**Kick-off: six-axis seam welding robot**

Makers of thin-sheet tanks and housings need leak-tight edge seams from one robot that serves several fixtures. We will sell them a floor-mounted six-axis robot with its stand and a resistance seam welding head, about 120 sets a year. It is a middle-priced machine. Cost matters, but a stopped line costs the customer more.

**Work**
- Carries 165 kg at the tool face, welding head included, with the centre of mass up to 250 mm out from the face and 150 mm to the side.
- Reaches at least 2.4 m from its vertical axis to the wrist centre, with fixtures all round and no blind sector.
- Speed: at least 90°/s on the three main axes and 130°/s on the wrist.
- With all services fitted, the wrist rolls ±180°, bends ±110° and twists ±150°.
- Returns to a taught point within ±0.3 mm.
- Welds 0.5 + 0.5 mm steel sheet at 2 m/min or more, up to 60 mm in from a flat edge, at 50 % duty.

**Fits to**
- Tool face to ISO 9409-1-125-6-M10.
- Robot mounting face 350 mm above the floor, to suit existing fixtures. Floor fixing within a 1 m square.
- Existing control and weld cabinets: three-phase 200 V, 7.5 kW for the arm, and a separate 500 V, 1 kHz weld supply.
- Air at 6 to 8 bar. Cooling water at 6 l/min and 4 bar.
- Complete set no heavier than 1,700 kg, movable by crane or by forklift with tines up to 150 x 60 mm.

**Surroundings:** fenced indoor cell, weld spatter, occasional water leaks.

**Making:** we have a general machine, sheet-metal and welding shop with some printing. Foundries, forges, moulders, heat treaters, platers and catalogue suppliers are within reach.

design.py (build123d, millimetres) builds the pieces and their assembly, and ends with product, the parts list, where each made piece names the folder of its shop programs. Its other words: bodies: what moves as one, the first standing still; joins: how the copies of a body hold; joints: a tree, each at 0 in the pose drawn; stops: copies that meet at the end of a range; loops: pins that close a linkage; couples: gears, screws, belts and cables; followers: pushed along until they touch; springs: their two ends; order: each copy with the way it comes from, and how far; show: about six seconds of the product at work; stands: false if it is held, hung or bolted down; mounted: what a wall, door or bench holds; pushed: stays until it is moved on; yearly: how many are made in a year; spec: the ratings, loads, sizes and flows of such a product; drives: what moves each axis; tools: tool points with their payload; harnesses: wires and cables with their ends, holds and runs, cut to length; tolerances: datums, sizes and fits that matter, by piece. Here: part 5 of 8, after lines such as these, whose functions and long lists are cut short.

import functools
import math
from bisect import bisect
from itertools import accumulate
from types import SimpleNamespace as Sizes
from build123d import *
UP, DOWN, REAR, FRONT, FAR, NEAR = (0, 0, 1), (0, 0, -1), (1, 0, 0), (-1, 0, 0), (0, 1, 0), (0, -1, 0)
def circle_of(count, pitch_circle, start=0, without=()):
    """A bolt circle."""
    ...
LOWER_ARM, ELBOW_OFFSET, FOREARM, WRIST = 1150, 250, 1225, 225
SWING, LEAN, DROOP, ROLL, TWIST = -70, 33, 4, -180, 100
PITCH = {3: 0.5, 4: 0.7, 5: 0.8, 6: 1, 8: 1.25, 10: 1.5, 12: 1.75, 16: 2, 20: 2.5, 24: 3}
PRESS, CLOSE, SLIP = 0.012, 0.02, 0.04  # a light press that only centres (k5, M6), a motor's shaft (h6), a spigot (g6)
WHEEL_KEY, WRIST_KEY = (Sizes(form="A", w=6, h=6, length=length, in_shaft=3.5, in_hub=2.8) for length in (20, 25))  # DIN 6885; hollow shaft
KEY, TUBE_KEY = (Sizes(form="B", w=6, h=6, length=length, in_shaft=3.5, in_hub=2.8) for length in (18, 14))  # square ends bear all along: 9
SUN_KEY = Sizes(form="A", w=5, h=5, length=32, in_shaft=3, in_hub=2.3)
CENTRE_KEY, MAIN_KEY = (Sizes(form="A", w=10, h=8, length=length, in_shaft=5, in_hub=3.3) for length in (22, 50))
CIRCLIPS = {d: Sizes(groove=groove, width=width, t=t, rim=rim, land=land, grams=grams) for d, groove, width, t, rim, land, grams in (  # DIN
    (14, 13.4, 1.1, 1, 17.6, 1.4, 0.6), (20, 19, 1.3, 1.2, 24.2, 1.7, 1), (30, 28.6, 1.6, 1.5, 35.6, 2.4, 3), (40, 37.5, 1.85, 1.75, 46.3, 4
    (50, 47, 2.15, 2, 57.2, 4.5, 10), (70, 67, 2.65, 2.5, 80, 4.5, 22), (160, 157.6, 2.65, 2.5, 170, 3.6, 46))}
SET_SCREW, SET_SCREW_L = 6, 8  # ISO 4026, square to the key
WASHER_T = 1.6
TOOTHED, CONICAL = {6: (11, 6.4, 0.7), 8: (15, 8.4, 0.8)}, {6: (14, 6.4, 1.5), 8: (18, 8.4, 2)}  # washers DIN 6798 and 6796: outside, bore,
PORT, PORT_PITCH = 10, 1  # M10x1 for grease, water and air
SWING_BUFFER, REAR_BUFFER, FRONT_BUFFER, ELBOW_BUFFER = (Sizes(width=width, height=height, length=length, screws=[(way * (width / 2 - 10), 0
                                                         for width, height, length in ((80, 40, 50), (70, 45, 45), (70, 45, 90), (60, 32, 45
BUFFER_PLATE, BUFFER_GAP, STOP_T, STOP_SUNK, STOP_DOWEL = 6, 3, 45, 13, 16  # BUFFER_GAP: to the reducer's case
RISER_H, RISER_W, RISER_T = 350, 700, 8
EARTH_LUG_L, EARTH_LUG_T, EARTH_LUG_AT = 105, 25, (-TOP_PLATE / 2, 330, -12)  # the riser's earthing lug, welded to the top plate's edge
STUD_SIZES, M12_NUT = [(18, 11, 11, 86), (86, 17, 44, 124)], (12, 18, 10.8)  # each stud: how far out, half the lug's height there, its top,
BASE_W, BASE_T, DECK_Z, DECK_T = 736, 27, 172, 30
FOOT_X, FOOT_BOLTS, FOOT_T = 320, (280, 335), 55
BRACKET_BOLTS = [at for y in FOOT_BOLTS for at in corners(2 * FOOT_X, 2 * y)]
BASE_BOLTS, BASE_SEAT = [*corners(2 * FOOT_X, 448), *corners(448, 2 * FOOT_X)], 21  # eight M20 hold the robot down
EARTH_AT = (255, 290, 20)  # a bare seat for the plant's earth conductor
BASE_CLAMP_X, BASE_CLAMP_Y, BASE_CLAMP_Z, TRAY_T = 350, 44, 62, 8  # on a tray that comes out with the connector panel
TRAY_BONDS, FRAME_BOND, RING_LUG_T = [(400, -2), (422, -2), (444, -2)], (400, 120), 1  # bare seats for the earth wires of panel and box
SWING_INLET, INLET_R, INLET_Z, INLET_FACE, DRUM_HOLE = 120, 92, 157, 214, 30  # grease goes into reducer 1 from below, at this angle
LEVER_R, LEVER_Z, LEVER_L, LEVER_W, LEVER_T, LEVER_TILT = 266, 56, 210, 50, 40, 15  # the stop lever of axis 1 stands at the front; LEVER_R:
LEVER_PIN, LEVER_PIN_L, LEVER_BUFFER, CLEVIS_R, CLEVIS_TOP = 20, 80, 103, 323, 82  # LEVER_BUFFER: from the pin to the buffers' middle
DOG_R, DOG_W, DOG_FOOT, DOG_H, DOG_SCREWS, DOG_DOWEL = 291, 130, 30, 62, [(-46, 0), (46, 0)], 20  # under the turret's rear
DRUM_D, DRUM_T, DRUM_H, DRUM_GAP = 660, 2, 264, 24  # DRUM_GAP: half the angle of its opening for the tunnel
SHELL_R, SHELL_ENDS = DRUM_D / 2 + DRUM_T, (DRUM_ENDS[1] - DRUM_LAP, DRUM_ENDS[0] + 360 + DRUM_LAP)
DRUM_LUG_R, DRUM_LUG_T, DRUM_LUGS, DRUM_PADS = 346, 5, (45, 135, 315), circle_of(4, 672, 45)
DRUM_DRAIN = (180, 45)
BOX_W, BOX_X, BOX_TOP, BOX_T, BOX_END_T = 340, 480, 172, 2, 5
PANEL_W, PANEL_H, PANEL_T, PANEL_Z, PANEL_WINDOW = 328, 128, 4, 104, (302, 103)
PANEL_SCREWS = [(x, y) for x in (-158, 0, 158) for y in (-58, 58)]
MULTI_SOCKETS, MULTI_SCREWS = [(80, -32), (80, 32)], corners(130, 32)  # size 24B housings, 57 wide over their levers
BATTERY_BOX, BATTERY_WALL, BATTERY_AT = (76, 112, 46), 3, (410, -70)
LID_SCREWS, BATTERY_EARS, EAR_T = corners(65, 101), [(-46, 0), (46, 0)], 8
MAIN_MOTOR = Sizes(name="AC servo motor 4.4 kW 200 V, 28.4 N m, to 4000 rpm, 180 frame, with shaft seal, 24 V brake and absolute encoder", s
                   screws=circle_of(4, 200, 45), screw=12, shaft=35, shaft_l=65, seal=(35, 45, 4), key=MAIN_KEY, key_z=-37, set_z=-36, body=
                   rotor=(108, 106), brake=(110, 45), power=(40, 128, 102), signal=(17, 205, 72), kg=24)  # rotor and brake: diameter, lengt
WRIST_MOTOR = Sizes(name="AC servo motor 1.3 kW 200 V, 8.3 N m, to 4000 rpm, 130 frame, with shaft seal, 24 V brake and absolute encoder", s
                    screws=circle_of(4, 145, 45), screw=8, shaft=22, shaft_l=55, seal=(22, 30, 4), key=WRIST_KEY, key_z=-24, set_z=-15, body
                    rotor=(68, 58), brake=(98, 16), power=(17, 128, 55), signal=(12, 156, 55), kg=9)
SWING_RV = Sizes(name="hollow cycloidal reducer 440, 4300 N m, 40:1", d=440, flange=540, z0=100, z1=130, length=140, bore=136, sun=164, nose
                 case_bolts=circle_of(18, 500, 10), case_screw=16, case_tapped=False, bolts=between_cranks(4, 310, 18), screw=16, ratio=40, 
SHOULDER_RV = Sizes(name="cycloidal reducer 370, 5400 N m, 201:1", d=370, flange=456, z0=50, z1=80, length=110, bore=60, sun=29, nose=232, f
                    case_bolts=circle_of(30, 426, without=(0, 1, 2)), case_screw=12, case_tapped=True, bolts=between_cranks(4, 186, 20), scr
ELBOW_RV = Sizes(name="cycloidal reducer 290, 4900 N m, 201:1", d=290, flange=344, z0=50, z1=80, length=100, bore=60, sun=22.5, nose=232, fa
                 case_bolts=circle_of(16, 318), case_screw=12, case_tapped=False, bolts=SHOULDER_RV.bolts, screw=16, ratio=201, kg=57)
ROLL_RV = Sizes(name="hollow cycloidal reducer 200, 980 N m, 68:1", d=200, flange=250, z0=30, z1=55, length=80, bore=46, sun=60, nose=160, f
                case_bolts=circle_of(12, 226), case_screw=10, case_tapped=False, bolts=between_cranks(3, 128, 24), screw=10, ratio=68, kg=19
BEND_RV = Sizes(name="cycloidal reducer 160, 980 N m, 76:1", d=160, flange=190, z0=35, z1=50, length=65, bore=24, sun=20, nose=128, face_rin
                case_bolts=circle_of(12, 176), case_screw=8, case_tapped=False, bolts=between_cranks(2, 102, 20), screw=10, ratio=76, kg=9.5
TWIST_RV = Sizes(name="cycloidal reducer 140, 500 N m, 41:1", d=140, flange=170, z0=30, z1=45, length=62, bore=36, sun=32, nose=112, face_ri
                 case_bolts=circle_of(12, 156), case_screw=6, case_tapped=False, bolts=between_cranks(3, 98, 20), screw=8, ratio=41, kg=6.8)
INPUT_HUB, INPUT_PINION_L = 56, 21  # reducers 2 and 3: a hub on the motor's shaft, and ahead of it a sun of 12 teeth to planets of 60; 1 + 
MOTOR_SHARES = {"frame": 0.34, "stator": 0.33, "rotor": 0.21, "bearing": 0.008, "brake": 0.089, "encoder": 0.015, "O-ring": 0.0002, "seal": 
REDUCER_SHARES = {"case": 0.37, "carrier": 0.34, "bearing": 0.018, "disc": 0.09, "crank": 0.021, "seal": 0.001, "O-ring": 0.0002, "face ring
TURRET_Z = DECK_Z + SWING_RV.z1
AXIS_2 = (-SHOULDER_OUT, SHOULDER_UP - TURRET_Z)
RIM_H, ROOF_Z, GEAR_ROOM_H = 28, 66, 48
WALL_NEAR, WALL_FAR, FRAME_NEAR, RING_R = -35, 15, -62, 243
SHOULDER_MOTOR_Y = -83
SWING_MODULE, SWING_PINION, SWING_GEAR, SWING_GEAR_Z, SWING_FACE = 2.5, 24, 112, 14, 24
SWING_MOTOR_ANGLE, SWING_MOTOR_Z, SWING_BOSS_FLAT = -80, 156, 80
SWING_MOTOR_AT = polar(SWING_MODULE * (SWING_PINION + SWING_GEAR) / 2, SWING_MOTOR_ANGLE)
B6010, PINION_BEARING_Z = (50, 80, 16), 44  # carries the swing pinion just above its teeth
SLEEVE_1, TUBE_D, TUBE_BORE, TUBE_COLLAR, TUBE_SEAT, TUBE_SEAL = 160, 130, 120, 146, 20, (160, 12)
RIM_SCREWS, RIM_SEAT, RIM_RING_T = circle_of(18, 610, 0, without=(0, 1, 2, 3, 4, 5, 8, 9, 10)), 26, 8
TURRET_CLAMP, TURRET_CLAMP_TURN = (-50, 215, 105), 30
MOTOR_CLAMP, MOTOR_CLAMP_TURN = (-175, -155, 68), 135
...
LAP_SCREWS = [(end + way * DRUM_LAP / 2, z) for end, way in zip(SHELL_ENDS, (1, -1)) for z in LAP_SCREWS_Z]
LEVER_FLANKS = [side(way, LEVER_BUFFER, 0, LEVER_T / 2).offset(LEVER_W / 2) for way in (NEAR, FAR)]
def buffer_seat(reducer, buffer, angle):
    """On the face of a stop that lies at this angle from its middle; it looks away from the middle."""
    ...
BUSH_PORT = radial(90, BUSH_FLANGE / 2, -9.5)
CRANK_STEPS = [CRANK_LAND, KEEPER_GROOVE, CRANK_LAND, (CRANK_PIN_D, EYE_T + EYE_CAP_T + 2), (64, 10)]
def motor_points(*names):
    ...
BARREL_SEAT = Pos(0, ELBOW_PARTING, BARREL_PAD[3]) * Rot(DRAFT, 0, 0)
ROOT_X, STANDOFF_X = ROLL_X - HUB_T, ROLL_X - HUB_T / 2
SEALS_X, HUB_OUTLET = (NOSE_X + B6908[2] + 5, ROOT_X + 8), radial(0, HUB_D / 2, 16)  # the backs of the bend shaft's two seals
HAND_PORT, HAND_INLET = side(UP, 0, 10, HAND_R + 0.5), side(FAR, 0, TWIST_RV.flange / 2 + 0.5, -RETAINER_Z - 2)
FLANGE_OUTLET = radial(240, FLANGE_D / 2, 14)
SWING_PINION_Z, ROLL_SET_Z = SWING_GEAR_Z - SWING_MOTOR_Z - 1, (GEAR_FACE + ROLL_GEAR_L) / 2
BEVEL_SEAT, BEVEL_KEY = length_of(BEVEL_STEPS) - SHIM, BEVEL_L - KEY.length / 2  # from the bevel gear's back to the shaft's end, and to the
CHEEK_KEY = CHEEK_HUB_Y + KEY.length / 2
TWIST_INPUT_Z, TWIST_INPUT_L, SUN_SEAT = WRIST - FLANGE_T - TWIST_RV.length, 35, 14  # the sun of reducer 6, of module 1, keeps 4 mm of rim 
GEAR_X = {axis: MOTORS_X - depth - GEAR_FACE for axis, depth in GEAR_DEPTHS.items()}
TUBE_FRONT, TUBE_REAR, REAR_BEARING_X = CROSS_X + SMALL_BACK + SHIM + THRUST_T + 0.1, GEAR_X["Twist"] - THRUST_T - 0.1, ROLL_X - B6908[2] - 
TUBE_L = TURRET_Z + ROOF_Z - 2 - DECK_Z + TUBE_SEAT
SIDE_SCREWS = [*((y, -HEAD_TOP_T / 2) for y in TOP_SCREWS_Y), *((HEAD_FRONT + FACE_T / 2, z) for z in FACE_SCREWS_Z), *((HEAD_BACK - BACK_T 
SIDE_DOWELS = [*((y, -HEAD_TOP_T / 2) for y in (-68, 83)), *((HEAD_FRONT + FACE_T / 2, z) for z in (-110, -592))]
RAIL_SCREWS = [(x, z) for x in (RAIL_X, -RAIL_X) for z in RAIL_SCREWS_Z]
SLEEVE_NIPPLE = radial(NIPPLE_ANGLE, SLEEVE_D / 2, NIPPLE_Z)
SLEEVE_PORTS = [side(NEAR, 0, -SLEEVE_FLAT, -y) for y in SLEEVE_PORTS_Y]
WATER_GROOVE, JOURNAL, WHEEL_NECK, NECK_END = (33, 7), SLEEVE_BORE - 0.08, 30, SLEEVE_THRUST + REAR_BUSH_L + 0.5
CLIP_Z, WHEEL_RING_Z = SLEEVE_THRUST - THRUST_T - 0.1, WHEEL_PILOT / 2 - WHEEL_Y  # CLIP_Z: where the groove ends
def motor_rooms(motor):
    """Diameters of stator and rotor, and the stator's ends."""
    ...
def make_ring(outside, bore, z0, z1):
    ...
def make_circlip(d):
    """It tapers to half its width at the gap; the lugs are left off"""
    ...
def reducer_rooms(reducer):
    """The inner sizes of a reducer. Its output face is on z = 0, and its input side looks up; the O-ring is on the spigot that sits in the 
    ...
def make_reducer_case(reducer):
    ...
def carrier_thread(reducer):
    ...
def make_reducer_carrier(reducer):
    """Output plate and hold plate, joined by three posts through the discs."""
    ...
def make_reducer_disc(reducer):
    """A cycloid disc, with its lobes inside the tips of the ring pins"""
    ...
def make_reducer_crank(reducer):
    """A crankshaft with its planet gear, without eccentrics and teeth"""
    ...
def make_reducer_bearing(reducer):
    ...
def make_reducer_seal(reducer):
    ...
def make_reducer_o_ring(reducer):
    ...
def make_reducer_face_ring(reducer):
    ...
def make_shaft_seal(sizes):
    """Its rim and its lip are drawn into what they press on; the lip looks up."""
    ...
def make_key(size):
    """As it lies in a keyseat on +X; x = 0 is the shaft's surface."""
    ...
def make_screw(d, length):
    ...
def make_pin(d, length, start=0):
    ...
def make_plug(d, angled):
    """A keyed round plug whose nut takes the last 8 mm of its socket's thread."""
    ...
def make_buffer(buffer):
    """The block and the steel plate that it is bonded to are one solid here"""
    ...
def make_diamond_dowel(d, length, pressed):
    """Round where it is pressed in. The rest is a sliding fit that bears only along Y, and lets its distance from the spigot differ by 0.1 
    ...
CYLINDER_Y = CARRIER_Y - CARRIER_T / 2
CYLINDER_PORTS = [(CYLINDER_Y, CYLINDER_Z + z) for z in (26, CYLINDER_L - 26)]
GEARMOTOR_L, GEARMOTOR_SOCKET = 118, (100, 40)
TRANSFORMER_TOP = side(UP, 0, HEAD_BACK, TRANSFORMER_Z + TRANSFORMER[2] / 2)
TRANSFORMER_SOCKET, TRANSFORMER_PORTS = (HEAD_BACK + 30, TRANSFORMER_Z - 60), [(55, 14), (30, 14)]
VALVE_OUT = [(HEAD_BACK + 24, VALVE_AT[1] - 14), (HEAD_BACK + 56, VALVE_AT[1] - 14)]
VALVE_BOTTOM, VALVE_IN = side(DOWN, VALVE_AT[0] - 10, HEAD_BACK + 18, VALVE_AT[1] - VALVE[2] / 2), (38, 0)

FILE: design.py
def make_air_valve():
    width, depth, height = VALVE
    with BuildPart() as valve:
        with BuildSketch(side(NEAR, VALVE_AT[0], HEAD_BACK + depth, VALVE_AT[1])):
            RectangleRounded(width, height, 8)
        extrude(amount=depth)
        add(VALVE_BOTTOM.location * ring(12, 0, 0, 12))
        add(seat(FAR, VALVE_AT[0] + 20, HEAD_BACK + depth, VALVE_AT[1] + 14) * lathed((0, 0), (14, 0), (14, 6), (19, 8), (18, 30), (0, 30)))  # the regulator's knob
        drilled(side(NEAR, VALVE_AT[0], HEAD_BACK, VALVE_AT[1]), VALVE_SCREWS, 8, 18)
        drilled(side(FRONT, VALVE_AT[0] - width / 2), flipped(VALVE_OUT), PORT, 30)
        drilled(VALVE_BOTTOM, [VALVE_IN], PORT, 30)
    return valve.part


# ================================================================ Places
BASE = Pos(0, 0, RISER_H) * Rot(0, 0, -SWING)
TURRET = Pos(0, 0, RISER_H + TURRET_Z)
ARM = TURRET * Pos(AXIS_2[0], 0, AXIS_2[1]) * Rot(0, LEAN, 0)
ELBOW = ARM * Pos(0, 0, LOWER_ARM) * Rot(0, -LEAN - DROOP, 0)
FORE = ELBOW * Pos(-FOREARM, 0, ELBOW_OFFSET)
HAND = FORE * Rot(0, DROOP, 0)
HEAD = HAND * Pos(0, 0, -WRIST) * Rot(0, 0, TWIST - HEAD_CLOCK)
CAN = TURRET * Pos(PIVOT[0], BALANCER_Y, PIVOT[1]) * Rot(0, 90 - BALANCER_TILT, 0)


def pattern(place, points):
    return [place * Pos(x, y) for x, y in points]


def along(frame, z):
    return frame * Pos(0, 0, z)


def copies(shape, places):
    return [place * shape for place in places]


EARTH_STUDS = [BASE * Pos(*EARTH_LUG_AT) * Pos(-out, 0) for out, *_ in STUD_SIZES]
PANEL = BASE * seat(REAR, BOX_X, 0, PANEL_Z)
PANEL_FACE = PANEL * Pos(0, 0, PANEL_T)
BATTERY = BASE * seat(NEAR, *BATTERY_AT, BOX_TOP + BATTERY_BOX[1] / 2)
BATTERY_FOOT = BASE * Pos(BATTERY_AT[0], BATTERY_AT[1] - BATTERY_BOX[2] / 2, BOX_TOP)
CHEEKS = [FORE * seat(NEAR), FORE * seat(FAR)]
AXIS_4, AXIS_6 = FORE * seat(REAR), HAND * seat(DOWN)
PIVOTS = [TURRET * seat(way, PIVOT[0], BALANCER_Y + way[1] * (CHEEK_GAP + CHEEK_T), PIVOT[1]) for way in (NEAR, FAR)]
STANDOFFS = [AXIS_4 * radial(angle, HUB_D / 2, STANDOFF_X).location for angle in STANDOFF_ANGLES]
EYE_FACE = CAN * seat(FAR, 0, EYE_T / 2, EYE_Z)
HUB_COVERS = [ARM * seat(FAR, 0, ARM_FAR, z) for z in (0, LOWER_ARM)]
DRUM_COLLAR = AXIS_4 * radial(DRUM_TWIN_ANGLE, COLLAR_FLAT, DRUM_TWIN_X).location * Rot(0, 0, 90)
FRONT_STANDOFFS = [AXIS_4 * radial(angle, COLLAR_FLAT, DRUM_TWIN_X).location for angle in COLLAR_ANGLES]
LEVER, SWING_DOG = BASE * seat(FRONT, -LEVER_R, 0, LEVER_Z, -90 - LEVER_TILT), TURRET * seat(FRONT, DOG_R + LEVER_T / 2)
SHOULDER_STOP_PLACES = [TURRET * seat(NEAR, AXIS_2[0], SHOULDER_Y - SHOULDER_RV.z0 + STOP_T / 2, AXIS_2[1], turn) * Rot(over, 0, 0) * Pos(0, 0, -STOP_T / 2)
                        for turn, over in zip(SHOULDER_STOPS, (0, 180))]
ELBOW_STOP_PLACE = ELBOW * seat(NEAR, y=ELBOW_Y - ELBOW_RV.z0 + STOP_T, turn=ELBOW_STOP)
# Buffers: the size, the body, and each copy's place
BUFFERS = {"Swing buffer": (SWING_BUFFER, "stop lever", [LEVER * face.location for face in LEVER_FLANKS]),
           **{name: (size, "turret", [place * buffer_seat(SHOULDER_RV, size, SHOULDER_STOP_HALF).location])
              for name, size, place in zip(("Rear buffer", "Front buffer"), (REAR_BUFFER, FRONT_BUFFER), SHOULDER_STOP_PLACES)},
           "Elbow buffer": (ELBOW_BUFFER, "elbow housing", [ELBOW_STOP_PLACE * buffer_seat(ELBOW_RV, ELBOW_BUFFER, way * ELBOW_STOP_HALF).location for way in (1, -1)])}
LUGS = [BASE * Rot(0, 0, turn) * Pos(DRUM_LUG_R, 0, BASE_T) for turn in DRUM_LUGS]
LAPS = [BASE * radial(angle, SHELL_R, BASE_T + z).location for angle, z in LAP_SCREWS]
BONDS = [*pattern(BASE * Pos(0, 0, BASE_CLAMP_Z), TRAY_BONDS), BASE * Pos(*FRAME_BOND, BASE_T + BOX_END_T)]
LINERS = [BASE * Pos(0, 0, DECK_Z - TUBE_SEAT + TUBE_L), BASE * seat(DOWN, z=DECK_Z - DECK_T)]
NECK_FACE, BUSH = FORE * seat(FRONT, FORK_X - NECK_T), CAN * Pos(0, 0, CAN_FRONT - END_PLATE_T)

# Each reducer: its sizes, then the place and body of its case, and those of its carrier
REDUCERS = {
    "Swing": (SWING_RV, TURRET * Pos(0, 0, -SWING_RV.z1), "turret", BASE * Pos(0, 0, DECK_Z), "base"),
    "Shoulder": (SHOULDER_RV, TURRET * seat(NEAR, AXIS_2[0], SHOULDER_Y, AXIS_2[1]), "turret", ARM * seat(NEAR, y=SHOULDER_Y), "lower arm"),
    "Elbow": (ELBOW_RV, ELBOW * seat(NEAR, y=ELBOW_Y), "elbow housing", ARM * seat(NEAR, 0, ELBOW_Y, LOWER_ARM), "lower arm"),
    "Roll": (ROLL_RV, AXIS_4 * Pos(0, 0, ROLL_X), "elbow housing", AXIS_4 * Pos(0, 0, ROLL_X), "forearm"),
    "Bend": (BEND_RV, CHEEKS[0] * Pos(0, 0, BEND_Y), "forearm", HAND * seat(NEAR, y=-BEND_Y), "hand"),
    "Twist": (TWIST_RV, HAND * Pos(0, 0, FLANGE_T - WRIST), "hand", HEAD * Pos(0, 0, FLANGE_T), "head")}


def on_case(axis, z=0):
    return REDUCERS[axis][1] * Pos(0, 0, z)


def on_carrier(axis, z=0):
    return REDUCERS[axis][3] * Pos(0, 0, z)


def reducer_part(axis, part):
    """The copies of one part of a reducer."""
    reducer = REDUCERS[axis][0]
    inner = reducer_rooms(reducer)
    make, places = {
        "case": (make_reducer_case, [on_case(axis)]),
        "bearing": (make_reducer_bearing, [on_case(axis, inner.low - inner.race - 0.1), on_case(axis, inner.high + 0.1)]),
        "seal": (make_reducer_seal, [on_case(axis, inner.gap + 1)]),
        "O-ring": (make_reducer_o_ring, [on_case(axis)]),
        "carrier": (make_reducer_carrier, [on_carrier(axis)]),
        "face ring": (make_reducer_face_ring, [on_carrier(axis)]),
        "disc": (make_reducer_disc, [on_carrier(axis, inner.low), on_carrier(axis, (inner.low + inner.high) / 2 + 0.5)]),
        "crank": (make_reducer_crank, pattern(on_carrier(axis), circle_of(3, 2 * inner.crank)))}[part]
    return copies(make(reducer), places)


# How far each gear is turned so that its teeth mesh
SWING_TURN = meshing(SWING_PINION, SWING_GEAR, SWING_MOTOR_ANGLE)
CROSS_TURNS = [180 / mitre.teeth for mitre in (LARGE_MITRE, SMALL_MITRE)]
IDLER_TURNS = [meshing(CHEEK_GEAR, CHEEK_GEAR, 180, turn) for turn in CROSS_TURNS]
INPUT_TURNS = [meshing(CHEEK_GEAR, CHEEK_GEAR, 180, turn) for turn in IDLER_TURNS]
CROSSES = [cheek * Pos(CROSS_X, 0) * Rot(0, 0, turn) for cheek, turn in zip(CHEEKS, CROSS_TURNS)]
IDLERS = [cheek * Pos(IDLER_X, 0) * Rot(0, 0, turn) for cheek, turn in zip(CHEEKS, IDLER_TURNS)]
INPUTS = [cheek * Rot(0, 0, turn) for cheek, turn in zip(CHEEKS, INPUT_TURNS)]
HAND_SHAFT = AXIS_6 * Rot(0, 0, DROOP - INPUT_TURNS[1] + CROSS_TURNS[1])
CARTRIDGES, TRUNNION = [cheek * Pos(CROSS_X, 0) for cheek in CHEEKS], HAND * seat(FAR)

MAIN_SEATS = [TURRET * Pos(*SWING_MOTOR_AT, SWING_MOTOR_Z), TURRET * seat(NEAR, AXIS_2[0], SHOULDER_MOTOR_Y, AXIS_2[1]), ELBOW * seat(NEAR, y=ELBOW_MOTOR_Y)]
MAIN_MOTORS = [place * Rot(0, 0, -90) for place in MAIN_SEATS]
MAIN_ROTORS = [MAIN_SEATS[0] * Rot(0, 0, SWING_TURN), *MAIN_SEATS[1:]]
WRIST_SEATS = pattern(AXIS_4 * Pos(0, 0, MOTORS_X), motor_points())
WRIST_MOTORS = [place * Rot(0, 0, 180) for place in WRIST_SEATS]
WRIST_ROTORS = [place * Rot(0, 0, meshing(WRIST_PINION, WRIST_GEAR, angle)) for place, angle in zip(WRIST_SEATS, WRIST_MOTOR_ANGLES.values())]


def motor_bearings(motor, places):
    shape = make_ring(2 * motor.shaft, motor.shaft, 0, 10)
    return copies(shape, [place * Pos(0, 0, z) for place in places for z in (2, motor_rooms(motor)[3] + 4)])


def motor_seals(motor, places):
    """Their lips look into the grease room, and keep its grease off the brake."""
    return copies(make_shaft_seal(motor.seal), [place * seat(DOWN, z=motor.seal[2] - motor.spigot) for place in places])


def pinion_place(axis, rotor):
    return WRIST_ROTORS[rotor] * Pos(0, 0, -GEAR_DEPTHS[axis] - GEAR_FACE)


ROLL_GEAR = AXIS_4 * seat(DOWN, z=GEAR_X["Roll"] + GEAR_FACE)
WHEELS = [HEAD * seat(NEAR, z=z) for z in (UPPER_Z, LOWER_Z)]
SLEEVES = [WHEELS[0] * Rot(0, 0, 180), WHEELS[1]]
MAIN_BODIES, WRIST_BODIES, WHEEL_BODIES = ["swing rotor", "shoulder rotor", "elbow rotor"], ["roll rotor", "bend rotor", "twist rotor"], ["upper wheel", "lower wheel"]
BEVEL_SHAFTS = [(CROSSES[0], "bend cross shaft", CROSS_BACK), (CROSSES[1], "twist cross shaft", SMALL_BACK), (INPUTS[1], "trunnion shaft", SMALL_BACK)]
SHIMS = [(place * Pos(0, 0, z), body) for place, body, back in (*BEVEL_SHAFTS, (HAND_SHAFT, "twist input", SMALL_BACK), (AXIS_4, "twist shaft", CROSS_X + SMALL_BACK))
         for z in (back, back - BEVEL_L - SHIM)]

# Keys: the size; then for each copy the shaft's place, body and diameter, and where along it
KEYS = {
    "Main motor key": (MAIN_KEY, [(place, body, MAIN_MOTOR.shaft, MAIN_MOTOR.key_z) for place, body in zip(MAIN_ROTORS, MAIN_BODIES)]),
    "Wrist motor key": (WRIST_KEY, [(place, body, WRIST_MOTOR.shaft, WRIST_MOTOR.key_z) for place, body in zip(WRIST_ROTORS, WRIST_BODIES)]),
    "Centre key": (CENTRE_KEY, [(TURRET, "swing input", SLEEVE_1, SWING_GEAR_Z + SWING_FACE / 2)]),
    "Sun key": (SUN_KEY, [(HAND_SHAFT, "twist input", SUN_SEAT, TWIST_INPUT_Z + TWIST_INPUT_L / 2)]),
    "Wheel key": (WHEEL_KEY, [(place, body, SHAFT_D, -SLEEVE_END - 12) for place, body in zip(WHEELS, WHEEL_BODIES)]),
    "Key": (KEY, [*((place, body, SHAFT_D, z) for place, body, back in BEVEL_SHAFTS for z in (back - BEVEL_KEY, CHEEK_KEY)),  # 1 to 6
                  (INPUTS[0], "bend input", SHAFT_D, CHEEK_KEY),
                  (HAND_SHAFT, "twist input", SHAFT_D, SMALL_BACK - BEVEL_KEY),  # 8
                  *((AXIS_4, "twist shaft", SHAFT_D, z) for z in (CROSS_X + SMALL_BACK - BEVEL_KEY, GEAR_X["Twist"] + KEY.length / 2))]),
    "Tube key": (TUBE_KEY, [*((AXIS_4, "bend shaft", TUBE_SHAFT_D, z) for z in (NOSE_X - BEVEL_KEY, GEAR_X["Bend"] + GEAR_FACE / 2)),
                            (ROLL_GEAR, "roll input", SLEEVE_4, ROLL_GEAR_L / 2)])}


def clip(place, body, z, way):
    """A circlip that bears on the face at z, and goes on from that way."""
    return place * seat(way, z=z), body


# Circlips: the seat's diameter, and each copy; those of 20 are numbered as the keys beside them
CLIPS = {
    "Shaft circlip": (SHAFT_D, [
        *(clip(place, body, z, way) for place, body, back in BEVEL_SHAFTS for z, way in ((back - BEVEL_L - SHIM, DOWN), (CHEEK_GEAR_Y + GEAR_FACE, UP))),
        clip(INPUTS[0], "bend input", CHEEK_GEAR_Y + GEAR_FACE, UP),
        clip(HAND_SHAFT, "twist input", SMALL_BACK - BEVEL_L - SHIM, DOWN),
        clip(AXIS_4, "twist shaft", CROSS_X + SMALL_BACK - BEVEL_L - SHIM, DOWN), clip(AXIS_4, "twist shaft", GEAR_X["Twist"] + KEY.length, UP)]),
    "Sun circlip": (SUN_SEAT, [clip(HAND_SHAFT, "twist input", TWIST_INPUT_Z + TWIST_INPUT_L, UP)]),
    "Gear circlip": (TUBE_SHAFT_D, [clip(AXIS_4, "bend shaft", GEAR_X["Bend"] + z, UP) for z in (-CIRCLIPS[TUBE_SHAFT_D].t, GEAR_FACE)]),
    "Pinion circlip": (B6010[0], [clip(MAIN_ROTORS[0], "swing rotor", PINION_BEARING_Z + B6010[2] - SWING_MOTOR_Z, UP)]),
    "Idler circlip": (B6004[1], [clip(place, body, CHEEK_GEAR_Y + B6004[2], UP) for place, body in zip(IDLERS, ("bend idler", "twist idler"))]),
    "Trunnion circlip": (B6014[0], [clip(TRUNNION, "hand", SUPPORT_Y + B6014[2], UP)]),
    "Centre circlip": (SLEEVE_1, [clip(TURRET, "swing input", SWING_GEAR_Z + SWING_FACE, UP)]),
    "Wheel circlip": (WHEEL_NECK, [clip(place, body, CLIP_Z - 0.05, DOWN) for place, body in zip(WHEELS, WHEEL_BODIES)])}


def set_screw(place, body, shaft, z):
    return place * radial(90, shaft / 2 + SET_SCREW_L, z).location, body


SET_SCREWS = [*(set_screw(place, body, motor.shaft - CLOSE, motor.set_z) for motor, places, bodies in ((MAIN_MOTOR, MAIN_ROTORS, MAIN_BODIES), (WRIST_MOTOR, WRIST_ROTORS, WRIST_BODIES))
                for place, body in zip(places, bodies)),
              set_screw(ROLL_GEAR, "roll input", SLEEVE_4 + PRESS, ROLL_SET_Z), set_screw(AXIS_4, "bend shaft", TUBE_SHAFT_D + PRESS, CROSS_X + TUBE_SET_Z)]
# Bearings 6004: the place, the inner ring's body and shaft, the outer ring's body and housing
SHAFT_BEARINGS = [
    *((CROSSES[0] * Pos(0, 0, y), "bend cross shaft", "Bend cross shaft-1", "forearm", "Cartridge-1") for y in (CARTRIDGE_Y, CHEEK_HUB_Y - B6004[2])),
    *((CROSSES[1] * Pos(0, 0, y), "twist cross shaft", "Twist cross shaft-1", "forearm", "Cartridge-2") for y in (CARTRIDGE_Y, CHEEK_HUB_Y - B6004[2])),
    *((TRUNNION * Pos(0, 0, y), "trunnion shaft", "Trunnion shaft-1", "hand", "Trunnion-1") for y in (SMALL_BACK + 2, CHEEK_HUB_Y - B6004[2])),
    (IDLERS[0] * Pos(0, 0, CHEEK_GEAR_Y), "forearm", "Idler pin-1", "bend idler", "Idler gear-1"),
    (IDLERS[1] * Pos(0, 0, CHEEK_GEAR_Y), "forearm", "Idler pin-2", "twist idler", "Idler gear-2")]
TUBE_BEARINGS = [AXIS_4 * Pos(0, 0, x) for x in (REAR_BEARING_X, NOSE_X)]
HAND_BEARINGS = [AXIS_6 * Pos(0, 0, z) for z in (TWIST_BEARINGS, RETAINER_Z - B6206[2])]
PINION_BEARING = TURRET * Pos(*SWING_MOTOR_AT, PINION_BEARING_Z)

# Clamps, from the base outward, then a second one on the turret, each with its body
NECK_BOSS = FORE * seat(NEAR, *NECK_TWIN, 0, NECK_TWIN_TURN)
CLAMPS = [(BASE * seat(UP, BASE_CLAMP_X, BASE_CLAMP_Y, BASE_CLAMP_Z, -90), "base"),
          (TURRET * seat(UP, *TURRET_CLAMP, TURRET_CLAMP_TURN), "turret"),
          *((ARM * seat(FAR, x, ARM_FAR, z), "lower arm") for x, z in ARM_CLAMPS),
          (ELBOW * Pos(*SHELF_CLAMP, SHELF_Z), "elbow housing"),
          (TURRET * seat(UP, *MOTOR_CLAMP, MOTOR_CLAMP_TURN), "turret")]

TWINS = [(BASE * seat(UP, BASE_CLAMP_X, -BASE_CLAMP_Y, BASE_CLAMP_Z, -90), "base"),
         (TURRET * seat(UP, *TURRET_TWIN, TURRET_TWIN_TURN), "turret"),
         (TURRET * seat(FAR, *CHEEK_TWIN, CHEEK_TWIN_TURN), "turret"),
         *((ARM * seat(FAR, x, ARM_TWIN_Y, z), "lower arm") for x, z in ARM_TWINS),
         (ELBOW * seat(UP, *SHELF_TWIN, SHELF_Z, SHELF_TWIN_TURN), "elbow housing"),
         (DRUM_COLLAR * Pos(0, 0, PILLAR_L), "forearm"),
         (along(NECK_BOSS, NECK_SPACER), "forearm"),
         (HAND * seat(FAR, GUARD_TWIN[0], GUARD_Y, GUARD_TWIN[1]), "hand"),
         (HEAD * seat(REAR, HEAD_OUT, *HEAD_TWIN, HEAD_TWIN_TURN), "head")]
CLAMP_COPIES = ["Base clamp-1", "Turret clamp-1", "Harness clamp-1", "Conduit clamp-1", "Conduit clamp-2", "Conduit clamp-3"]
TWIN_COPIES = ["Swing clamp-1", "Swing clamp-2", *(f"Twin clamp-{k}" for k in (1, 2, 3, 4)), "Drum clamp-1", "Neck clamp-1", "Twin clamp-5", "Twin clamp-6"]
TWIN_SCREWS = [f"{kind} clamp screw" for kind in ("Tray", "Swing", "Twin", "Twin", "Twin", "Short", "Drum", "Neck", "Short", "Twin")]  # short ones on shelf and guard
TWIN_SHELLS = [place * Rot(0, 0, 180 * bore) for (place, _), bore in zip(TWINS, WELD_BORES)]
CLAMP_PLATES = [(along(place, size.height), body) for (place, body), size in zip(TWINS, TWIN_SIZES) if size is not DRUM_CLAMP]
GUARD_Z = -(TWIST_SEAT + TWIST_RV.z1 - TWIST_RV.z0 + GUARD_T)

GEAR_MOTORS = [HEAD * seat(FAR, 0, SLEEVE_END, z, turn) for z, turn in ((UPPER_Z, -90), (LOWER_Z, 90))]
HEAD_FACE, HEAD_SIDE, BUS = HEAD * seat(NEAR, y=HEAD_FRONT), HEAD * seat(REAR, HEAD_OUT), HEAD * seat(REAR, SLEEVE_FLAT)
COOLERS = [BUS * Pos(y, TERMINAL_Z, BUS_T) for y in TERMINALS_Y]
SUPPORTS = pattern(BUS * Pos(0, 0, BUS_T), SUPPORTS_AT)
# Each screw of a joint that carries the weld current bears on a conical spring washer
TONGUE_SEATS, BUS_SEATS = (pattern(BUS * Pos(0, 0, z), points) for z, points in ((2 * BUS_T, sum(TONGUE_SCREWS, [])), (BUS_T, [(y, LOWER_Z) for y in SLEEVE_SCREWS_Y])))
SHUNT_SEATS = [HEAD * seat(FRONT, -SLEEVE_FLAT - SHUNT_GRIP, y, UPPER_Z) for y in SLEEVE_SCREWS_Y]
SHUNT_NUTS = pattern(COOLERS[0] * seat(DOWN, z=-BUS_T - SHUNT_T), flipped(TERMINAL_SCREWS))
STRAIGHT_FITTINGS = [*(HEAD * Pos(WATER_X, MANIFOLD_AT[0] + y, MANIFOLD_AT[1] + MANIFOLD[1] / 2) for y in MANIFOLD_PORTS),  # 1 to 4
                     *(HEAD * seat(way, WATER_X, y, TERMINAL_Z) * Pos(0, 0, TERMINAL[1] / 2) for way in (DOWN, UP) for y in TERMINALS_Y),  # 5 to 8
                     *pattern(HEAD * TRANSFORMER_TOP.location, TRANSFORMER_PORTS), HEAD * VALVE_BOTTOM.location * Pos(*VALVE_IN),  # 9 to 11
                     *(HEAD * seat(FRONT, VALVE_AT[0] - VALVE[0] / 2, *at) for at in VALVE_OUT), *(HEAD * seat(FRONT, -CYLINDER_W / 2, *at) for at in CYLINDER_PORTS),
                     *pattern(HEAD_SIDE * seat(DOWN, *MANIFOLD_AT), MANIFOLD_BACK),  # 16 and 17
                     *(sleeve * port.location for sleeve in SLEEVES[::-1] for port in SLEEVE_PORTS)]  # 18 and 19 below, 20 and 21 on the slide


def socket_of(place, socket, turn=0):
    _, z, reach = socket
    return place * seat(REAR, reach, 0, z, turn)


# Plugs: thread, whether angled, and each copy's place and body
PLUGS = {
    "Angled power plug": (MAIN_MOTOR.power[0], True, [(socket_of(MAIN_MOTORS[k], MAIN_MOTOR.power, turn), body) for k, turn, body in ((0, 205, "turret"), (2, 180, "elbow housing"))]),
    "Angled encoder plug": (17, True, [(socket_of(MAIN_MOTORS[k], MAIN_MOTOR.signal, turn), body) for k, turn, body in ((0, 205, "turret"), (2, 180, "elbow housing"))]),
    "Shoulder power plug": (MAIN_MOTOR.power[0], False, [(socket_of(MAIN_MOTORS[1], MAIN_MOTOR.power), "turret")]),
    "Shoulder encoder plug": (17, False, [(socket_of(MAIN_MOTORS[1], MAIN_MOTOR.signal), "turret")]),
    "Wrist power plug": (17, False, [(socket_of(place, WRIST_MOTOR.power), "elbow housing") for place in WRIST_MOTORS]),
    "Wrist encoder plug": (12, False, [(socket_of(place, WRIST_MOTOR.signal), "elbow housing") for place in WRIST_MOTORS]),
    "Weld plug": (40, True, [(HEAD * seat(REAR, TRANSFORMER[0] / 2 + 10, *TRANSFORMER_SOCKET, 100), "head")]),
    "Wheel motor plug": (12, False, [(socket_of(place, (12, *GEARMOTOR_SOCKET)), body) for place, body in zip(GEAR_MOTORS, ("slide", "head"))]),
    "Valve plug": (12, False, [(HEAD * VALVE_BOTTOM.offset(12).location, "head")])}

OVER = Rot(180, 0, 0)


def bolted(body, d, length, places, points):
    return Sizes(d=d, length=length, seats=[(at, body) for place in places for at in pattern(place, points)])


def case_screws(axis, length, z, over, points=None):
    reducer, _, body, _, _ = REDUCERS[axis]
    return bolted(body, reducer.case_screw, length, [at * (OVER if over else Pos()) for at in pattern(on_case(axis, z), points or reducer.case_bolts)], [(0, 0)])


def carrier_screws(axis, length, z):
    reducer, _, _, _, body = REDUCERS[axis]
    return bolted(body, reducer.screw, length, [on_carrier(axis, z) * (OVER if z < 0 else Pos())], reducer.bolts)


def clamp_screws(clamp, length, clamps):
    return Sizes(d=6, length=length, seats=[(at, body) for place, body in clamps for at in pattern(place * Pos(0, 0, clamp.grip), clamp.screws)])


def twin_screws(name, length):
    return Sizes(d=6, length=length, seats=[(at, body) for (place, body), size, screw in zip(TWINS, TWIN_SIZES, TWIN_SCREWS) if screw == name
                                            for at in pattern(along(place, size.grip + CLAMP_PLATE_T * (size is not DRUM_CLAMP)), size.screws)])


# Socket cap screws, ISO 4762, class 12.9. Every thread in metal but those that carry current is set with anaerobic locker,
# which also seals the holes that open into a grease room, and the trunnion's flange; no join says so
SCREWS = {
    "Base bolt": bolted("base", 20, 45, [BASE * Pos(0, 0, BASE_SEAT)], BASE_BOLTS),
    "Bracket bolt": bolted("base", 20, 80, [BASE * Pos(0, 0, BASE_T + FOOT_T)], BRACKET_BOLTS),
    "Buffer screw": Sizes(d=6, length=16, seats=[(at, body) for size, body, places in BUFFERS.values() for place in places for at in pattern(place * Pos(0, 0, BUFFER_PLATE), size.screws)]),
    "Dog screw": bolted("turret", 12, 35, [TURRET * seat(DOWN, DOG_R, 0, STOP_SUNK - DOG_FOOT, 90)], DOG_SCREWS),
    "Shell screw": bolted("base", 5, 10, LAPS, [(0, 0)]),
    "Bond screw": bolted("base", 6, 10, [place * Pos(0, 0, TOOTHED[6][2] + RING_LUG_T) for place in BONDS], [(0, 0)]),
    "Drum screw": bolted("base", 8, 20, [place * Pos(0, 0, DRUM_LUG_T + TOOTHED[8][2]) for place in LUGS], [(0, 0)]),
    "Panel screw": bolted("base", 5, 10, [PANEL_FACE], PANEL_SCREWS),
    "Socket screw": bolted("base", 4, 10, pattern(PANEL_FACE * Pos(0, 0, 5), MULTI_SOCKETS), MULTI_SCREWS),
    "Battery box screw": bolted("base", 5, 16, [BATTERY_FOOT * Pos(0, 0, EAR_T)], BATTERY_EARS),
    "Earth screw": bolted("base", 8, 16, [BASE * Pos(*EARTH_AT) * Pos(0, 0, WASHER_T)], [(0, 0)]),
    "Swing carrier screw": carrier_screws("Swing", 50, 2 - DECK_T),
    "Swing case screw": case_screws("Swing", 50, SWING_RV.z0, True),
    "Rim screw": bolted("turret", 8, 35, [TURRET * Pos(0, 0, RIM_SEAT)], RIM_SCREWS),
    "Index screw": bolted("turret", 6, 40, [TURRET * Pos(*INDEX_AT) * Pos(0, 0, INDEX_H)], INDEX_SCREWS),
    "Swing motor screw": bolted("turret", MAIN_MOTOR.screw, 35, [MAIN_SEATS[0] * Pos(0, 0, MAIN_MOTOR.flange)], MAIN_MOTOR.screws),
    "Shoulder motor screw": bolted("turret", MAIN_MOTOR.screw, 35, [MAIN_SEATS[1] * Pos(0, 0, MAIN_MOTOR.flange)], MAIN_MOTOR.screws),
    "Shoulder case screw": case_screws("Shoulder", 65, SHOULDER_Y - WALL_NEAR - 10, False),
    "Shoulder stop screw": case_screws("Shoulder", 55, SHOULDER_RV.z0 - STOP_T + STOP_SUNK, True, STOP_THREADS),
    "Shoulder carrier screw": carrier_screws("Shoulder", 55, -HUB_FLOOR),
    "Pivot screw": bolted("turret", 8, 25, [place * Pos(0, 0, 10) for place in PIVOTS], PIVOT_SCREWS),
    "Eye cap screw": bolted("balancer rod", 4, 10, [EYE_FACE * Pos(0, 0, EYE_CAP_T)], EYE_SCREWS),
    "End plate screw": bolted("balancer", 10, 35, [CAN * seat(DOWN, z=CAN_FRONT - END_PLATE_T)], CAN_SCREWS),
    "Balancer cap screw": bolted("balancer", 6, 12, [CAN * Pos(0, 0, CAN_TAIL + CAP_T)], CAP_SCREWS),
    "Hub cover screw": bolted("lower arm", 6, 12, [place * Pos(0, 0, HUB_COVER_T) for place in HUB_COVERS], HUB_COVER_SCREWS),
    "Elbow carrier screw": carrier_screws("Elbow", 55, -HUB_FLOOR),
    "Elbow case screw": case_screws("Elbow", 50, ELBOW_RV.z0, True, [at for k, at in enumerate(ELBOW_RV.case_bolts) if k not in ELBOW_STOP_BOLTS]),
    "Elbow stop screw": case_screws("Elbow", 80, ELBOW_RV.z0 - STOP_T + STOP_SUNK, True, [ELBOW_RV.case_bolts[k] for k in ELBOW_STOP_BOLTS]),
    "Elbow motor screw": bolted("elbow housing", MAIN_MOTOR.screw, 35, [MAIN_SEATS[2] * Pos(0, 0, MAIN_MOTOR.flange)], MAIN_MOTOR.screws),
    "Shelf screw": bolted("elbow housing", 8, 20, [ELBOW * seat(FAR, y=DISC_FAR + SHELF_T)], flipped(SHELF_SCREWS)),
    "Barrel screw": bolted("elbow housing", 10, 12, [ELBOW * BARREL_SEAT], BARREL_SCREWS),
    "Wrist motor screw": bolted("elbow housing", WRIST_MOTOR.screw, 25, [place * Pos(0, 0, WRIST_MOTOR.flange) for place in WRIST_SEATS], WRIST_MOTOR.screws),
    "Roll case screw": case_screws("Roll", 40, ROLL_RV.z0, True),
    "Roll carrier screw": carrier_screws("Roll", 35, 7 - HUB_T),
    "Forearm screw": bolted("forearm", 10, 35, [FORE * seat(FRONT, ROOT_X - ROOT_T)], ROOT_SCREWS),
    "Hose drum screw": bolted("forearm", 6, 12, [*(place * Pos(0, 0, HOSE_DRUM_R - HUB_D / 2) for place in STANDOFFS),
                                                 *(place * Pos(0, 0, HOSE_DRUM_R - COLLAR_FLAT) for place in FRONT_STANDOFFS)], [(0, 0)]),
    "Nose screw": bolted("forearm", 4, 12, [AXIS_4 * seat(DOWN, z=NOSE_X - RETAINER_T)], NOSE_SCREWS),
    "Fork screw": bolted("forearm", 10, 45, [NECK_FACE * Pos(0, 0, 2)], NECK_SCREWS),
    "Cartridge screw": bolted("forearm", 5, 16, [place * Pos(0, 0, FORK_FLOOR - 5) for place in CARTRIDGES], CARTRIDGE_SCREWS),
    "Fork cover screw": bolted("forearm", 5, 20, [place * Pos(0, 0, COVER_Y + COVER_GRIP) for place in CHEEKS], FORK_COVER_SCREWS),
    "Bend case screw": case_screws("Bend", 30, BEND_RV.z1, False),
    "Bend carrier screw": carrier_screws("Bend", 70, reducer_rooms(BEND_RV).top),
    "Trunnion screw": bolted("hand", 6, 20, [TRUNNION * Pos(0, 0, BEND_Y + TRUNNION_T)], TRUNNION_SCREWS),
    "Retainer screw": bolted("hand", 5, 12, [AXIS_6 * Pos(0, 0, RETAINER_Z + RETAINER_T)], RETAINER_SCREWS),
    "Twist case screw": case_screws("Twist", 25, TWIST_RV.z0, True, TWIST_RV.case_bolts[:GUARD_BOLTS[0]]),
    "Guard screw": case_screws("Twist", 30, TWIST_RV.z0 - GUARD_T, True, [TWIST_RV.case_bolts[k] for k in GUARD_BOLTS]),
    "Twist carrier screw": carrier_screws("Twist", 25, 11 - FLANGE_T),
    "Clamp screw": clamp_screws(CLAMP, 55, CLAMPS),
    **{name: twin_screws(name, length) for name, length in (("Tray clamp screw", 50), ("Swing clamp screw", 55), ("Twin clamp screw", 70), ("Short clamp screw", 65), ("Neck clamp screw", 90), ("Drum clamp screw", 65))},
    "Head bolt": bolted("head", 10, 35, [HEAD * seat(DOWN, z=-HEAD_TOP_T)], TOOL_BOLTS),
    "Near side screw": bolted("head", 8, 30, [HEAD_SIDE], SIDE_SCREWS),
    "Far side screw": bolted("head", 8, 30, [HEAD * seat(FRONT, -HEAD_OUT)], flipped(SIDE_SCREWS)),
    "Rail screw": bolted("head", 4, 16, [HEAD_FACE * Pos(0, 0, 9)], RAIL_SCREWS),
    "Upper carrier screw": bolted("slide", 4, 16, [WHEELS[0] * Pos(0, 0, 10 - CARRIER_Y)], CARRIER_SCREWS),
    "Lower carrier screw": bolted("head", 4, 20, [WHEELS[1] * Pos(0, 0, 10 - CARRIER_Y)], CARRIER_SCREWS),
    "Carrier block screw": bolted("head", 8, 30, [HEAD_FACE * Pos(0, LOWER_Z, 14)], SPACER_SCREWS),
    "Upper sleeve screw": bolted("slide", 5, 35, [SLEEVES[0] * Pos(0, 0, BUSH_GRIP + INSULATION - CARRIER_Y)], BUSH_SCREWS),
    "Lower sleeve screw": bolted("head", 5, 35, [SLEEVES[1] * Pos(0, 0, BUSH_GRIP + INSULATION - CARRIER_Y)], BUSH_SCREWS),
    "Cylinder screw": bolted("head", 8, 80, [HEAD * seat(NEAR, y=CYLINDER_Y - 30)], CYLINDER_SCREWS),
    "Upper wheel screw": bolted("upper wheel", 6, 20, [WHEELS[0] * Pos(0, 0, WHEEL_T - WHEEL_Y - 6)], WHEEL_SCREWS),
    "Lower wheel screw": bolted("lower wheel", 6, 20, [WHEELS[1] * Pos(0, 0, WHEEL_T - WHEEL_Y - 6)], WHEEL_SCREWS),
    "Upper drive screw": bolted("slide", 5, 16, [GEAR_MOTORS[0] * Pos(0, 0, 8)], GEARMOTOR_SCREWS),
    "Lower drive screw": bolted("head", 5, 16, [GEAR_MOTORS[1] * Pos(0, 0, 8)], GEARMOTOR_SCREWS),
    "Transformer screw": bolted("head", 8, 30, [HEAD * seat(NEAR, 0, HEAD_BACK - BACK_T, TRANSFORMER_Z)], TRANSFORMER_SCREWS),
    "Valve screw": bolted("head", 8, 30, [HEAD * seat(NEAR, VALVE_AT[0], HEAD_BACK - BACK_T, VALVE_AT[1])], VALVE_SCREWS),
    "Bus screw": bolted("head", 6, 20, [place * Pos(0, 0, CONICAL[6][2]) for place in BUS_SEATS], [(0, 0)]),
    "Bus shunt screw": bolted("head", 8, 100, [COOLERS[0] * Pos(0, 0, TERMINAL_GRIP)], TERMINAL_SCREWS),
    "Sleeve shunt screw": bolted("slide", 6, 25, [place * Pos(0, 0, CONICAL[6][2]) for place in SHUNT_SEATS], [(0, 0)]),
    "Cooling block screw": bolted("head", 8, 70, [COOLERS[1] * Pos(0, 0, TERMINAL_GRIP)], TERMINAL_SCREWS),
    "Inner support screw": bolted("head", 6, 16, [place * Pos(0, 0, SUPPORT_GRIP) for place in SUPPORTS], SUPPORT_SCREWS),
    "Outer support screw": bolted("head", 6, 25, pattern(HEAD_SIDE, SUPPORTS_AT), SUPPORT_THREADS),
    "Manifold screw": bolted("head", 6, 40, [HEAD_SIDE * Pos(*MANIFOLD_AT, MANIFOLD[2])], MANIFOLD_SCREWS),
    "Foot screw": bolted("head", 6, 12, [HEAD * seat(way, way[0] * (HEAD_OUT + HEAD_FOOT_T), *at) for way in (REAR, FRONT) for at in HEAD_FOOT_SCREWS], [(0, 0)]),
    "Hatch screw": bolted("head", 6, 12, [HEAD_SIDE * Pos(*HATCH_AT, 3)], HATCH_SCREWS)}

# In pairs, a vent and a nipple to each grease room
GREASE_PORTS = [*((at, "turret") for at in pattern(TURRET * Pos(0, 0, ROOF_Z - 2), SWING_GREASE)),
                *((at, "turret") for at in pattern(TURRET * seat(NEAR, AXIS_2[0], -41, AXIS_2[1]), SHOULDER_GREASE)),
                *((at, "elbow housing") for at in pattern(ELBOW * seat(NEAR, y=ELBOW_MOTOR_Y + 5), ELBOW_GREASE)),
                *((at, "elbow housing") for at in pattern(ELBOW * seat(NEAR, y=-135), BARREL_GREASE)),
                *((at, "forearm") for cheek in CHEEKS for at in pattern(along(cheek, COVER_Y + COVER_PORT_H), COVER_PORTS)),
                *((HAND * port.location, "hand") for port in (HAND_PORT, HAND_INLET))]
# Plugs 8 and 9 lie beyond reducers 4 and 6, and nipple 8 before reducer 1, so that new grease drives the old out of them; nipples 9 to 14 feed balancer and wheels
VENTS = [*GREASE_PORTS[::2], (AXIS_4 * Pos(0, 0, ROOT_X) * HUB_OUTLET.location, "forearm"), (HEAD * FLANGE_OUTLET.location, "head")]
NIPPLES = [*GREASE_PORTS[1::2], (BASE * radial(SWING_INLET, INLET_FACE, INLET_Z).location, "base"), *((place * Pos(0, 0, PIVOT_HEAD), "turret") for place in PIVOTS),
           (ARM * seat(FAR, CRANK, LUG_NEAR + length_of(CRANK_STEPS)), "lower arm"), (BUSH * BUSH_PORT.location, "balancer"),
           *((place * SLEEVE_NIPPLE.location, body) for place, body in zip(SLEEVES, ("slide", "head")))]

DRUM_PLUGS = [BASE * radial(angle, radius, BASE_T + z).location for (angle, z), radius in ((DRUM_INLET, DRUM_D / 2), (DRUM_DRAIN, SHELL_R))]

# Dowels: diameter, length, body, the piece that each is pressed into, and where each starts
DOWELS = {
    "Lever pin": (LEVER_PIN, LEVER_PIN_L, "base", ["Base-1"], [BASE * seat(REAR, -CLEVIS_R - 1, 0, LEVER_Z)]),
    "Dog dowel": (DOG_DOWEL, 45, "turret", ["Turret-1"], [TURRET * seat(DOWN, DOG_R, 0, 21)]),
    "Shoulder dowel": (STOP_DOWEL, 60, "turret", ["Shoulder reducer case-1"] * 4, pattern(on_case("Shoulder", SHOULDER_RV.z0 - 32), SHOULDER_DOWELS)),
    "Elbow dowel": (STOP_DOWEL, 50, "elbow housing", ["Elbow reducer case-1"] * 2, pattern(on_case("Elbow", ELBOW_RV.z0 - 23), ELBOW_DOWELS)),
    "Index dowel": (6, 24, "turret", ["Turret-1"] * 2, pattern(TURRET * Pos(*INDEX_AT) * Pos(0, 0, -9), INDEX_DOWELS)),
    "Fork dowel": (12, 28, "forearm", ["Forearm-1"], pattern(AXIS_4 * seat(DOWN, z=FORK_X + NECK_DOWEL_IN), [NECK_DOWEL_AT])),
    "Bend dowel": (BEND_DOWEL, 24, "hand", ["Bend housing-1"], pattern(on_carrier("Bend", -BEND_DOWEL_IN), [BEND_DOWEL_AT])),
    "Head dowel": (10, 20, "head", ["Head top plate-1"], [HEAD * Pos(*TOOL_DOWEL, -11)]),
    "Side dowel": (8, 32, "head", ["Head side plate-1"] * 4 + ["Head side plate-2"] * 4,  # they stand 4 mm proud, to be drawn
                   [*pattern(HEAD * seat(REAR, HEAD_IN - 13), SIDE_DOWELS), *pattern(HEAD * seat(FRONT, 13 - HEAD_IN), flipped(SIDE_DOWELS))]),
    "Carrier dowel": (8, 50, "head", ["Carrier block-1"] * 2, pattern(HEAD_FACE * Pos(0, LOWER_Z, -12), CARRIER_DOWELS))}
DIAMOND_DOWELS = {"Fork dowel": NECK_DOWEL_IN, "Bend dowel": BEND_DOWEL_IN}  # how deep each is pressed in
# The head's bare frame and the index block are first set true and screwed down; their dowel holes are then reamed through both pieces, which are marked as a set
REAMED_TOGETHER = [["Head side plate", "Head top plate"], ["Head side plate", "Head face plate"], ["Index block", "Turret"]]


def screws(name):
    kind = SCREWS[name]
    return copies(make_screw(kind.d, kind.length), [place for place, _ in kind.seats])


def dowels(name):
    d, length, _, _, places = DOWELS[name]
    return copies(make_diamond_dowel(d, length, DIAMOND_DOWELS[name]) if name in DIAMOND_DOWELS else make_pin(d + 0.01, length), places)


def buffers(name):
    size, _, places = BUFFERS[name]
    return copies(make_buffer(size), places)


def keys(name):
    size, seats = KEYS[name]
    return copies(make_key(size), [place * Pos(d / 2, 0, z) for place, _, d, z in seats])


def circlips(name):
    d, seats = CLIPS[name]
    return copies(make_circlip(d), first(seats))


def plugs(name):
    d, angled, seats = PLUGS[name]
    return copies(make_plug(d, angled), [place for place, _ in seats])


def first(rows):
    return [row[0] for row in rows]


# ================================================================ Product
BLUE, BLACK, WHITE, OCHRE, RED = "#1f5fc4 paint", "#1c1d1f paint", "#dcdad2 paint", "#a8874a paint", "#a52f38 paint"
IRON, CAST_ALU, ALU, S235, SHEET = "ductile iron", "aluminium A356", "aluminium 6061-T6", "mild steel S235", "steel DC01"
GEAR_STEEL, SHAFT_STEEL, S355, NBR = "case-hardening steel 16MnCr5", "alloy steel 42CrMo4", "structural steel S355", "rubber NBR"


def point(frame, x=0, y=0, z=0):
    return [round(v, 4) for v in (frame * Pos(x, y, z)).position]


def way_of(frame, way=UP):
    return [round(v, 7) for v in (frame * Pos(*way)).position - frame.position]


def named(name, *numbers):
    """Copies of a piece: a count, or the first and last number; without either, all of a kind of screw."""
    start, end = (1, *(numbers or [len(SCREWS[name].seats)]))[-2:]
    return [f"{name}-{k}" for k in range(start, end + 1)]


def made(material, finish, *names, **more):
    return {name: {"folder": name.lower().replace(" ", "_"), "material": material, "finish": finish, **more} for name in names}


def bought(name, finish, grams, *threads, material="steel", **more):
    return {"bought": name, "finish": finish, "material": material, "grams": round(grams, 1), **({"threads": list(threads)} if threads else {}), **more}


def threads(plane, points, d, depth, pitch=None, male=False):
    return [{"male": male, "d": d, "pitch": pitch or PITCH[d], "from": point(plane.location, x, y), "to": point(plane.location, x, y, -depth)} for x, y in points]


def thread(plane, d, depth, pitch, male=True):
    return threads(plane, [(0, 0)], d, depth, pitch, male)[0]


def plug_thread(plane, d, male=True):
    return thread(plane, d, 8, 1.5 if d == 40 else 1, male)


def unit_part(unit, part, share, finishes):
    rubber = part in ("seal", "O-ring", "face ring")
    return bought(unit.name, "black rubber" if rubber else finishes.get(part, "steel"), 1000 * unit.kg * share, material=NBR if rubber else "steel")


def set_thread(hub, bore, z):
    return thread(radial(90, hub / 2, z), SET_SCREW, (hub - bore) / 2, PITCH[SET_SCREW], False)


def motor_pieces(size, motor):
    pieces = {f"{size} motor {part}": unit_part(motor, part, share, {"frame": BLACK, "stator": "copper", "encoder": "green plastic"}) for part, share in MOTOR_SHARES.items()}
    pieces[f"{size} motor frame"]["threads"] = [plug_thread(side(REAR, reach, 0, z), d) for d, z, reach in (motor.power, motor.signal)]
    return pieces


def motor_fixed(size, k):
    return [*(f"{size} motor {part}-{k}" for part in ("frame", "stator", "brake", "encoder", "O-ring", "seal")), *named(f"{size} motor bearing", 2 * k - 1, 2 * k)]


def reducer_pieces(axis):
    reducer = REDUCERS[axis][0]
    pieces = {f"{axis} reducer {part}": unit_part(reducer, part, share, {"case": "blackened steel" if axis in ("Swing", "Roll") else BLUE}) for part, share in REDUCER_SHARES.items()}
    if axis in ("Shoulder", "Elbow"):
        pieces[f"{axis} reducer input"]["threads"] = [set_thread(INPUT_HUB, MAIN_MOTOR.shaft, MAIN_MOTOR.set_z)]
    if reducer.case_tapped:
        pieces[f"{axis} reducer case"]["threads"] = threads(side(UP, z=reducer.z1), reducer.case_bolts + STOP_THREADS, reducer.case_screw, reducer.z1 - reducer.z0)
    if reducer is not BEND_RV:
        pieces[f"{axis} reducer carrier"]["threads"] = threads(side(DOWN), reducer.bolts, reducer.screw, carrier_thread(reducer))
    return pieces


def case_parts(axis):
    return [*(f"{axis} reducer {part}-1" for part in ("case", "seal", "O-ring")), *named(f"{axis} reducer bearing", 2)]


def carrier_parts(axis):
    return [f"{axis} reducer carrier-1", f"{axis} reducer face ring-1", *named(f"{axis} reducer disc", 2), *named(f"{axis} reducer crank", 3)]


def bearing_pieces(name, sold_as, grams):
    return {f"{name} inner ring": bought(sold_as, "steel", 0.35 * grams), f"{name} outer ring": bought(sold_as, "steel", 0.65 * grams)}


def rings(name, k):
    return [f"{name} inner ring-{k}", f"{name} outer ring-{k}"]


def spindle_parts(k):
    return [*(f"{name}-{k}" for name in ("Wheel carrier", "Insulating bush", "Current sleeve", "Spindle bush", "Sleeve seal", "Wheel motor")), *named("Contact band", 3 * k - 2, 3 * k),
            *(copy for name in ("Sleeve O-ring", "Insulating washer") for copy in named(name, 4 * k - 3, 4 * k))]


PORT_THREAD = thread(side(UP), PORT, 6, PORT_PITCH)
CLIP_NAMES = {B6004[1]: "circlip DIN 472", SLEEVE_1: "snap ring"}
SHUNT = f"laminated copper shunt {SHUNT_W} x {SHUNT_T}, with press-welded ends"
CYLINDER, WHEEL_MOTOR = "tandem air cylinder 50 x 25, 2.9 kN at 8 bar", "insulated planetary gear motor 24 V 60 W, 25 N m, hollow output"
PIECES = {
    **made(S235, WHITE, "Floor plate", "Riser wall", "Top plate"),
    **made(S235, "#5d74a8 paint", "Earthing lug"),
    **made(IRON, BLUE, "Base", "Turret", "Lower arm", "Balancer housing", "Elbow housing"),
    **made(IRON, OCHRE, "Fork bracket"),
    **made(CAST_ALU, BLUE, "Forearm", "Wrist fork", "Fork cover", "Bend housing"),  # the foundry supplies them heat-treated to T6, as the shop's furnace ages only wrought alloys
    **made(SHEET, BLACK, "Base drum", "Drum shell", "Drum cover", "Connector hood"),
    **made(S235, BLACK, "Drum lug", "Connector frame", "Connector panel", "Clamp tray", "Cable shelf", "Clamp plate"),
    **made(S355, BLACK, "Hose guard", "Clamp spacer"),
    **made(S235, BLUE, "Rim ring", "Hub cover", "Balancer cap", "Index block"),
    **made(S355, BLUE, "Balancer end plate"),
    **made(S355, "blackened steel", "Spring seat", "Cable tube", "Swing dog", "Stop lever", "Shoulder stop", "Elbow stop"),
    **made(S355, "blackened steel", "Clamp pillar", threads=[thread(side(UP, z=-3.5), 10, PILLAR_STUD - 3.5, PITCH[10])]),
    **made(S355, "blackened steel", "Rod eye", threads=[thread(side(REAR, EYE_SHANK, 0, EYE_T / 2), ROD_THREAD, 36, 3, False)]),
    **made(S235, "blackened steel", "Bearing retainer", "Nose retainer"),
    **made(SHEET, "#a39a3c paint", "Battery lid"),
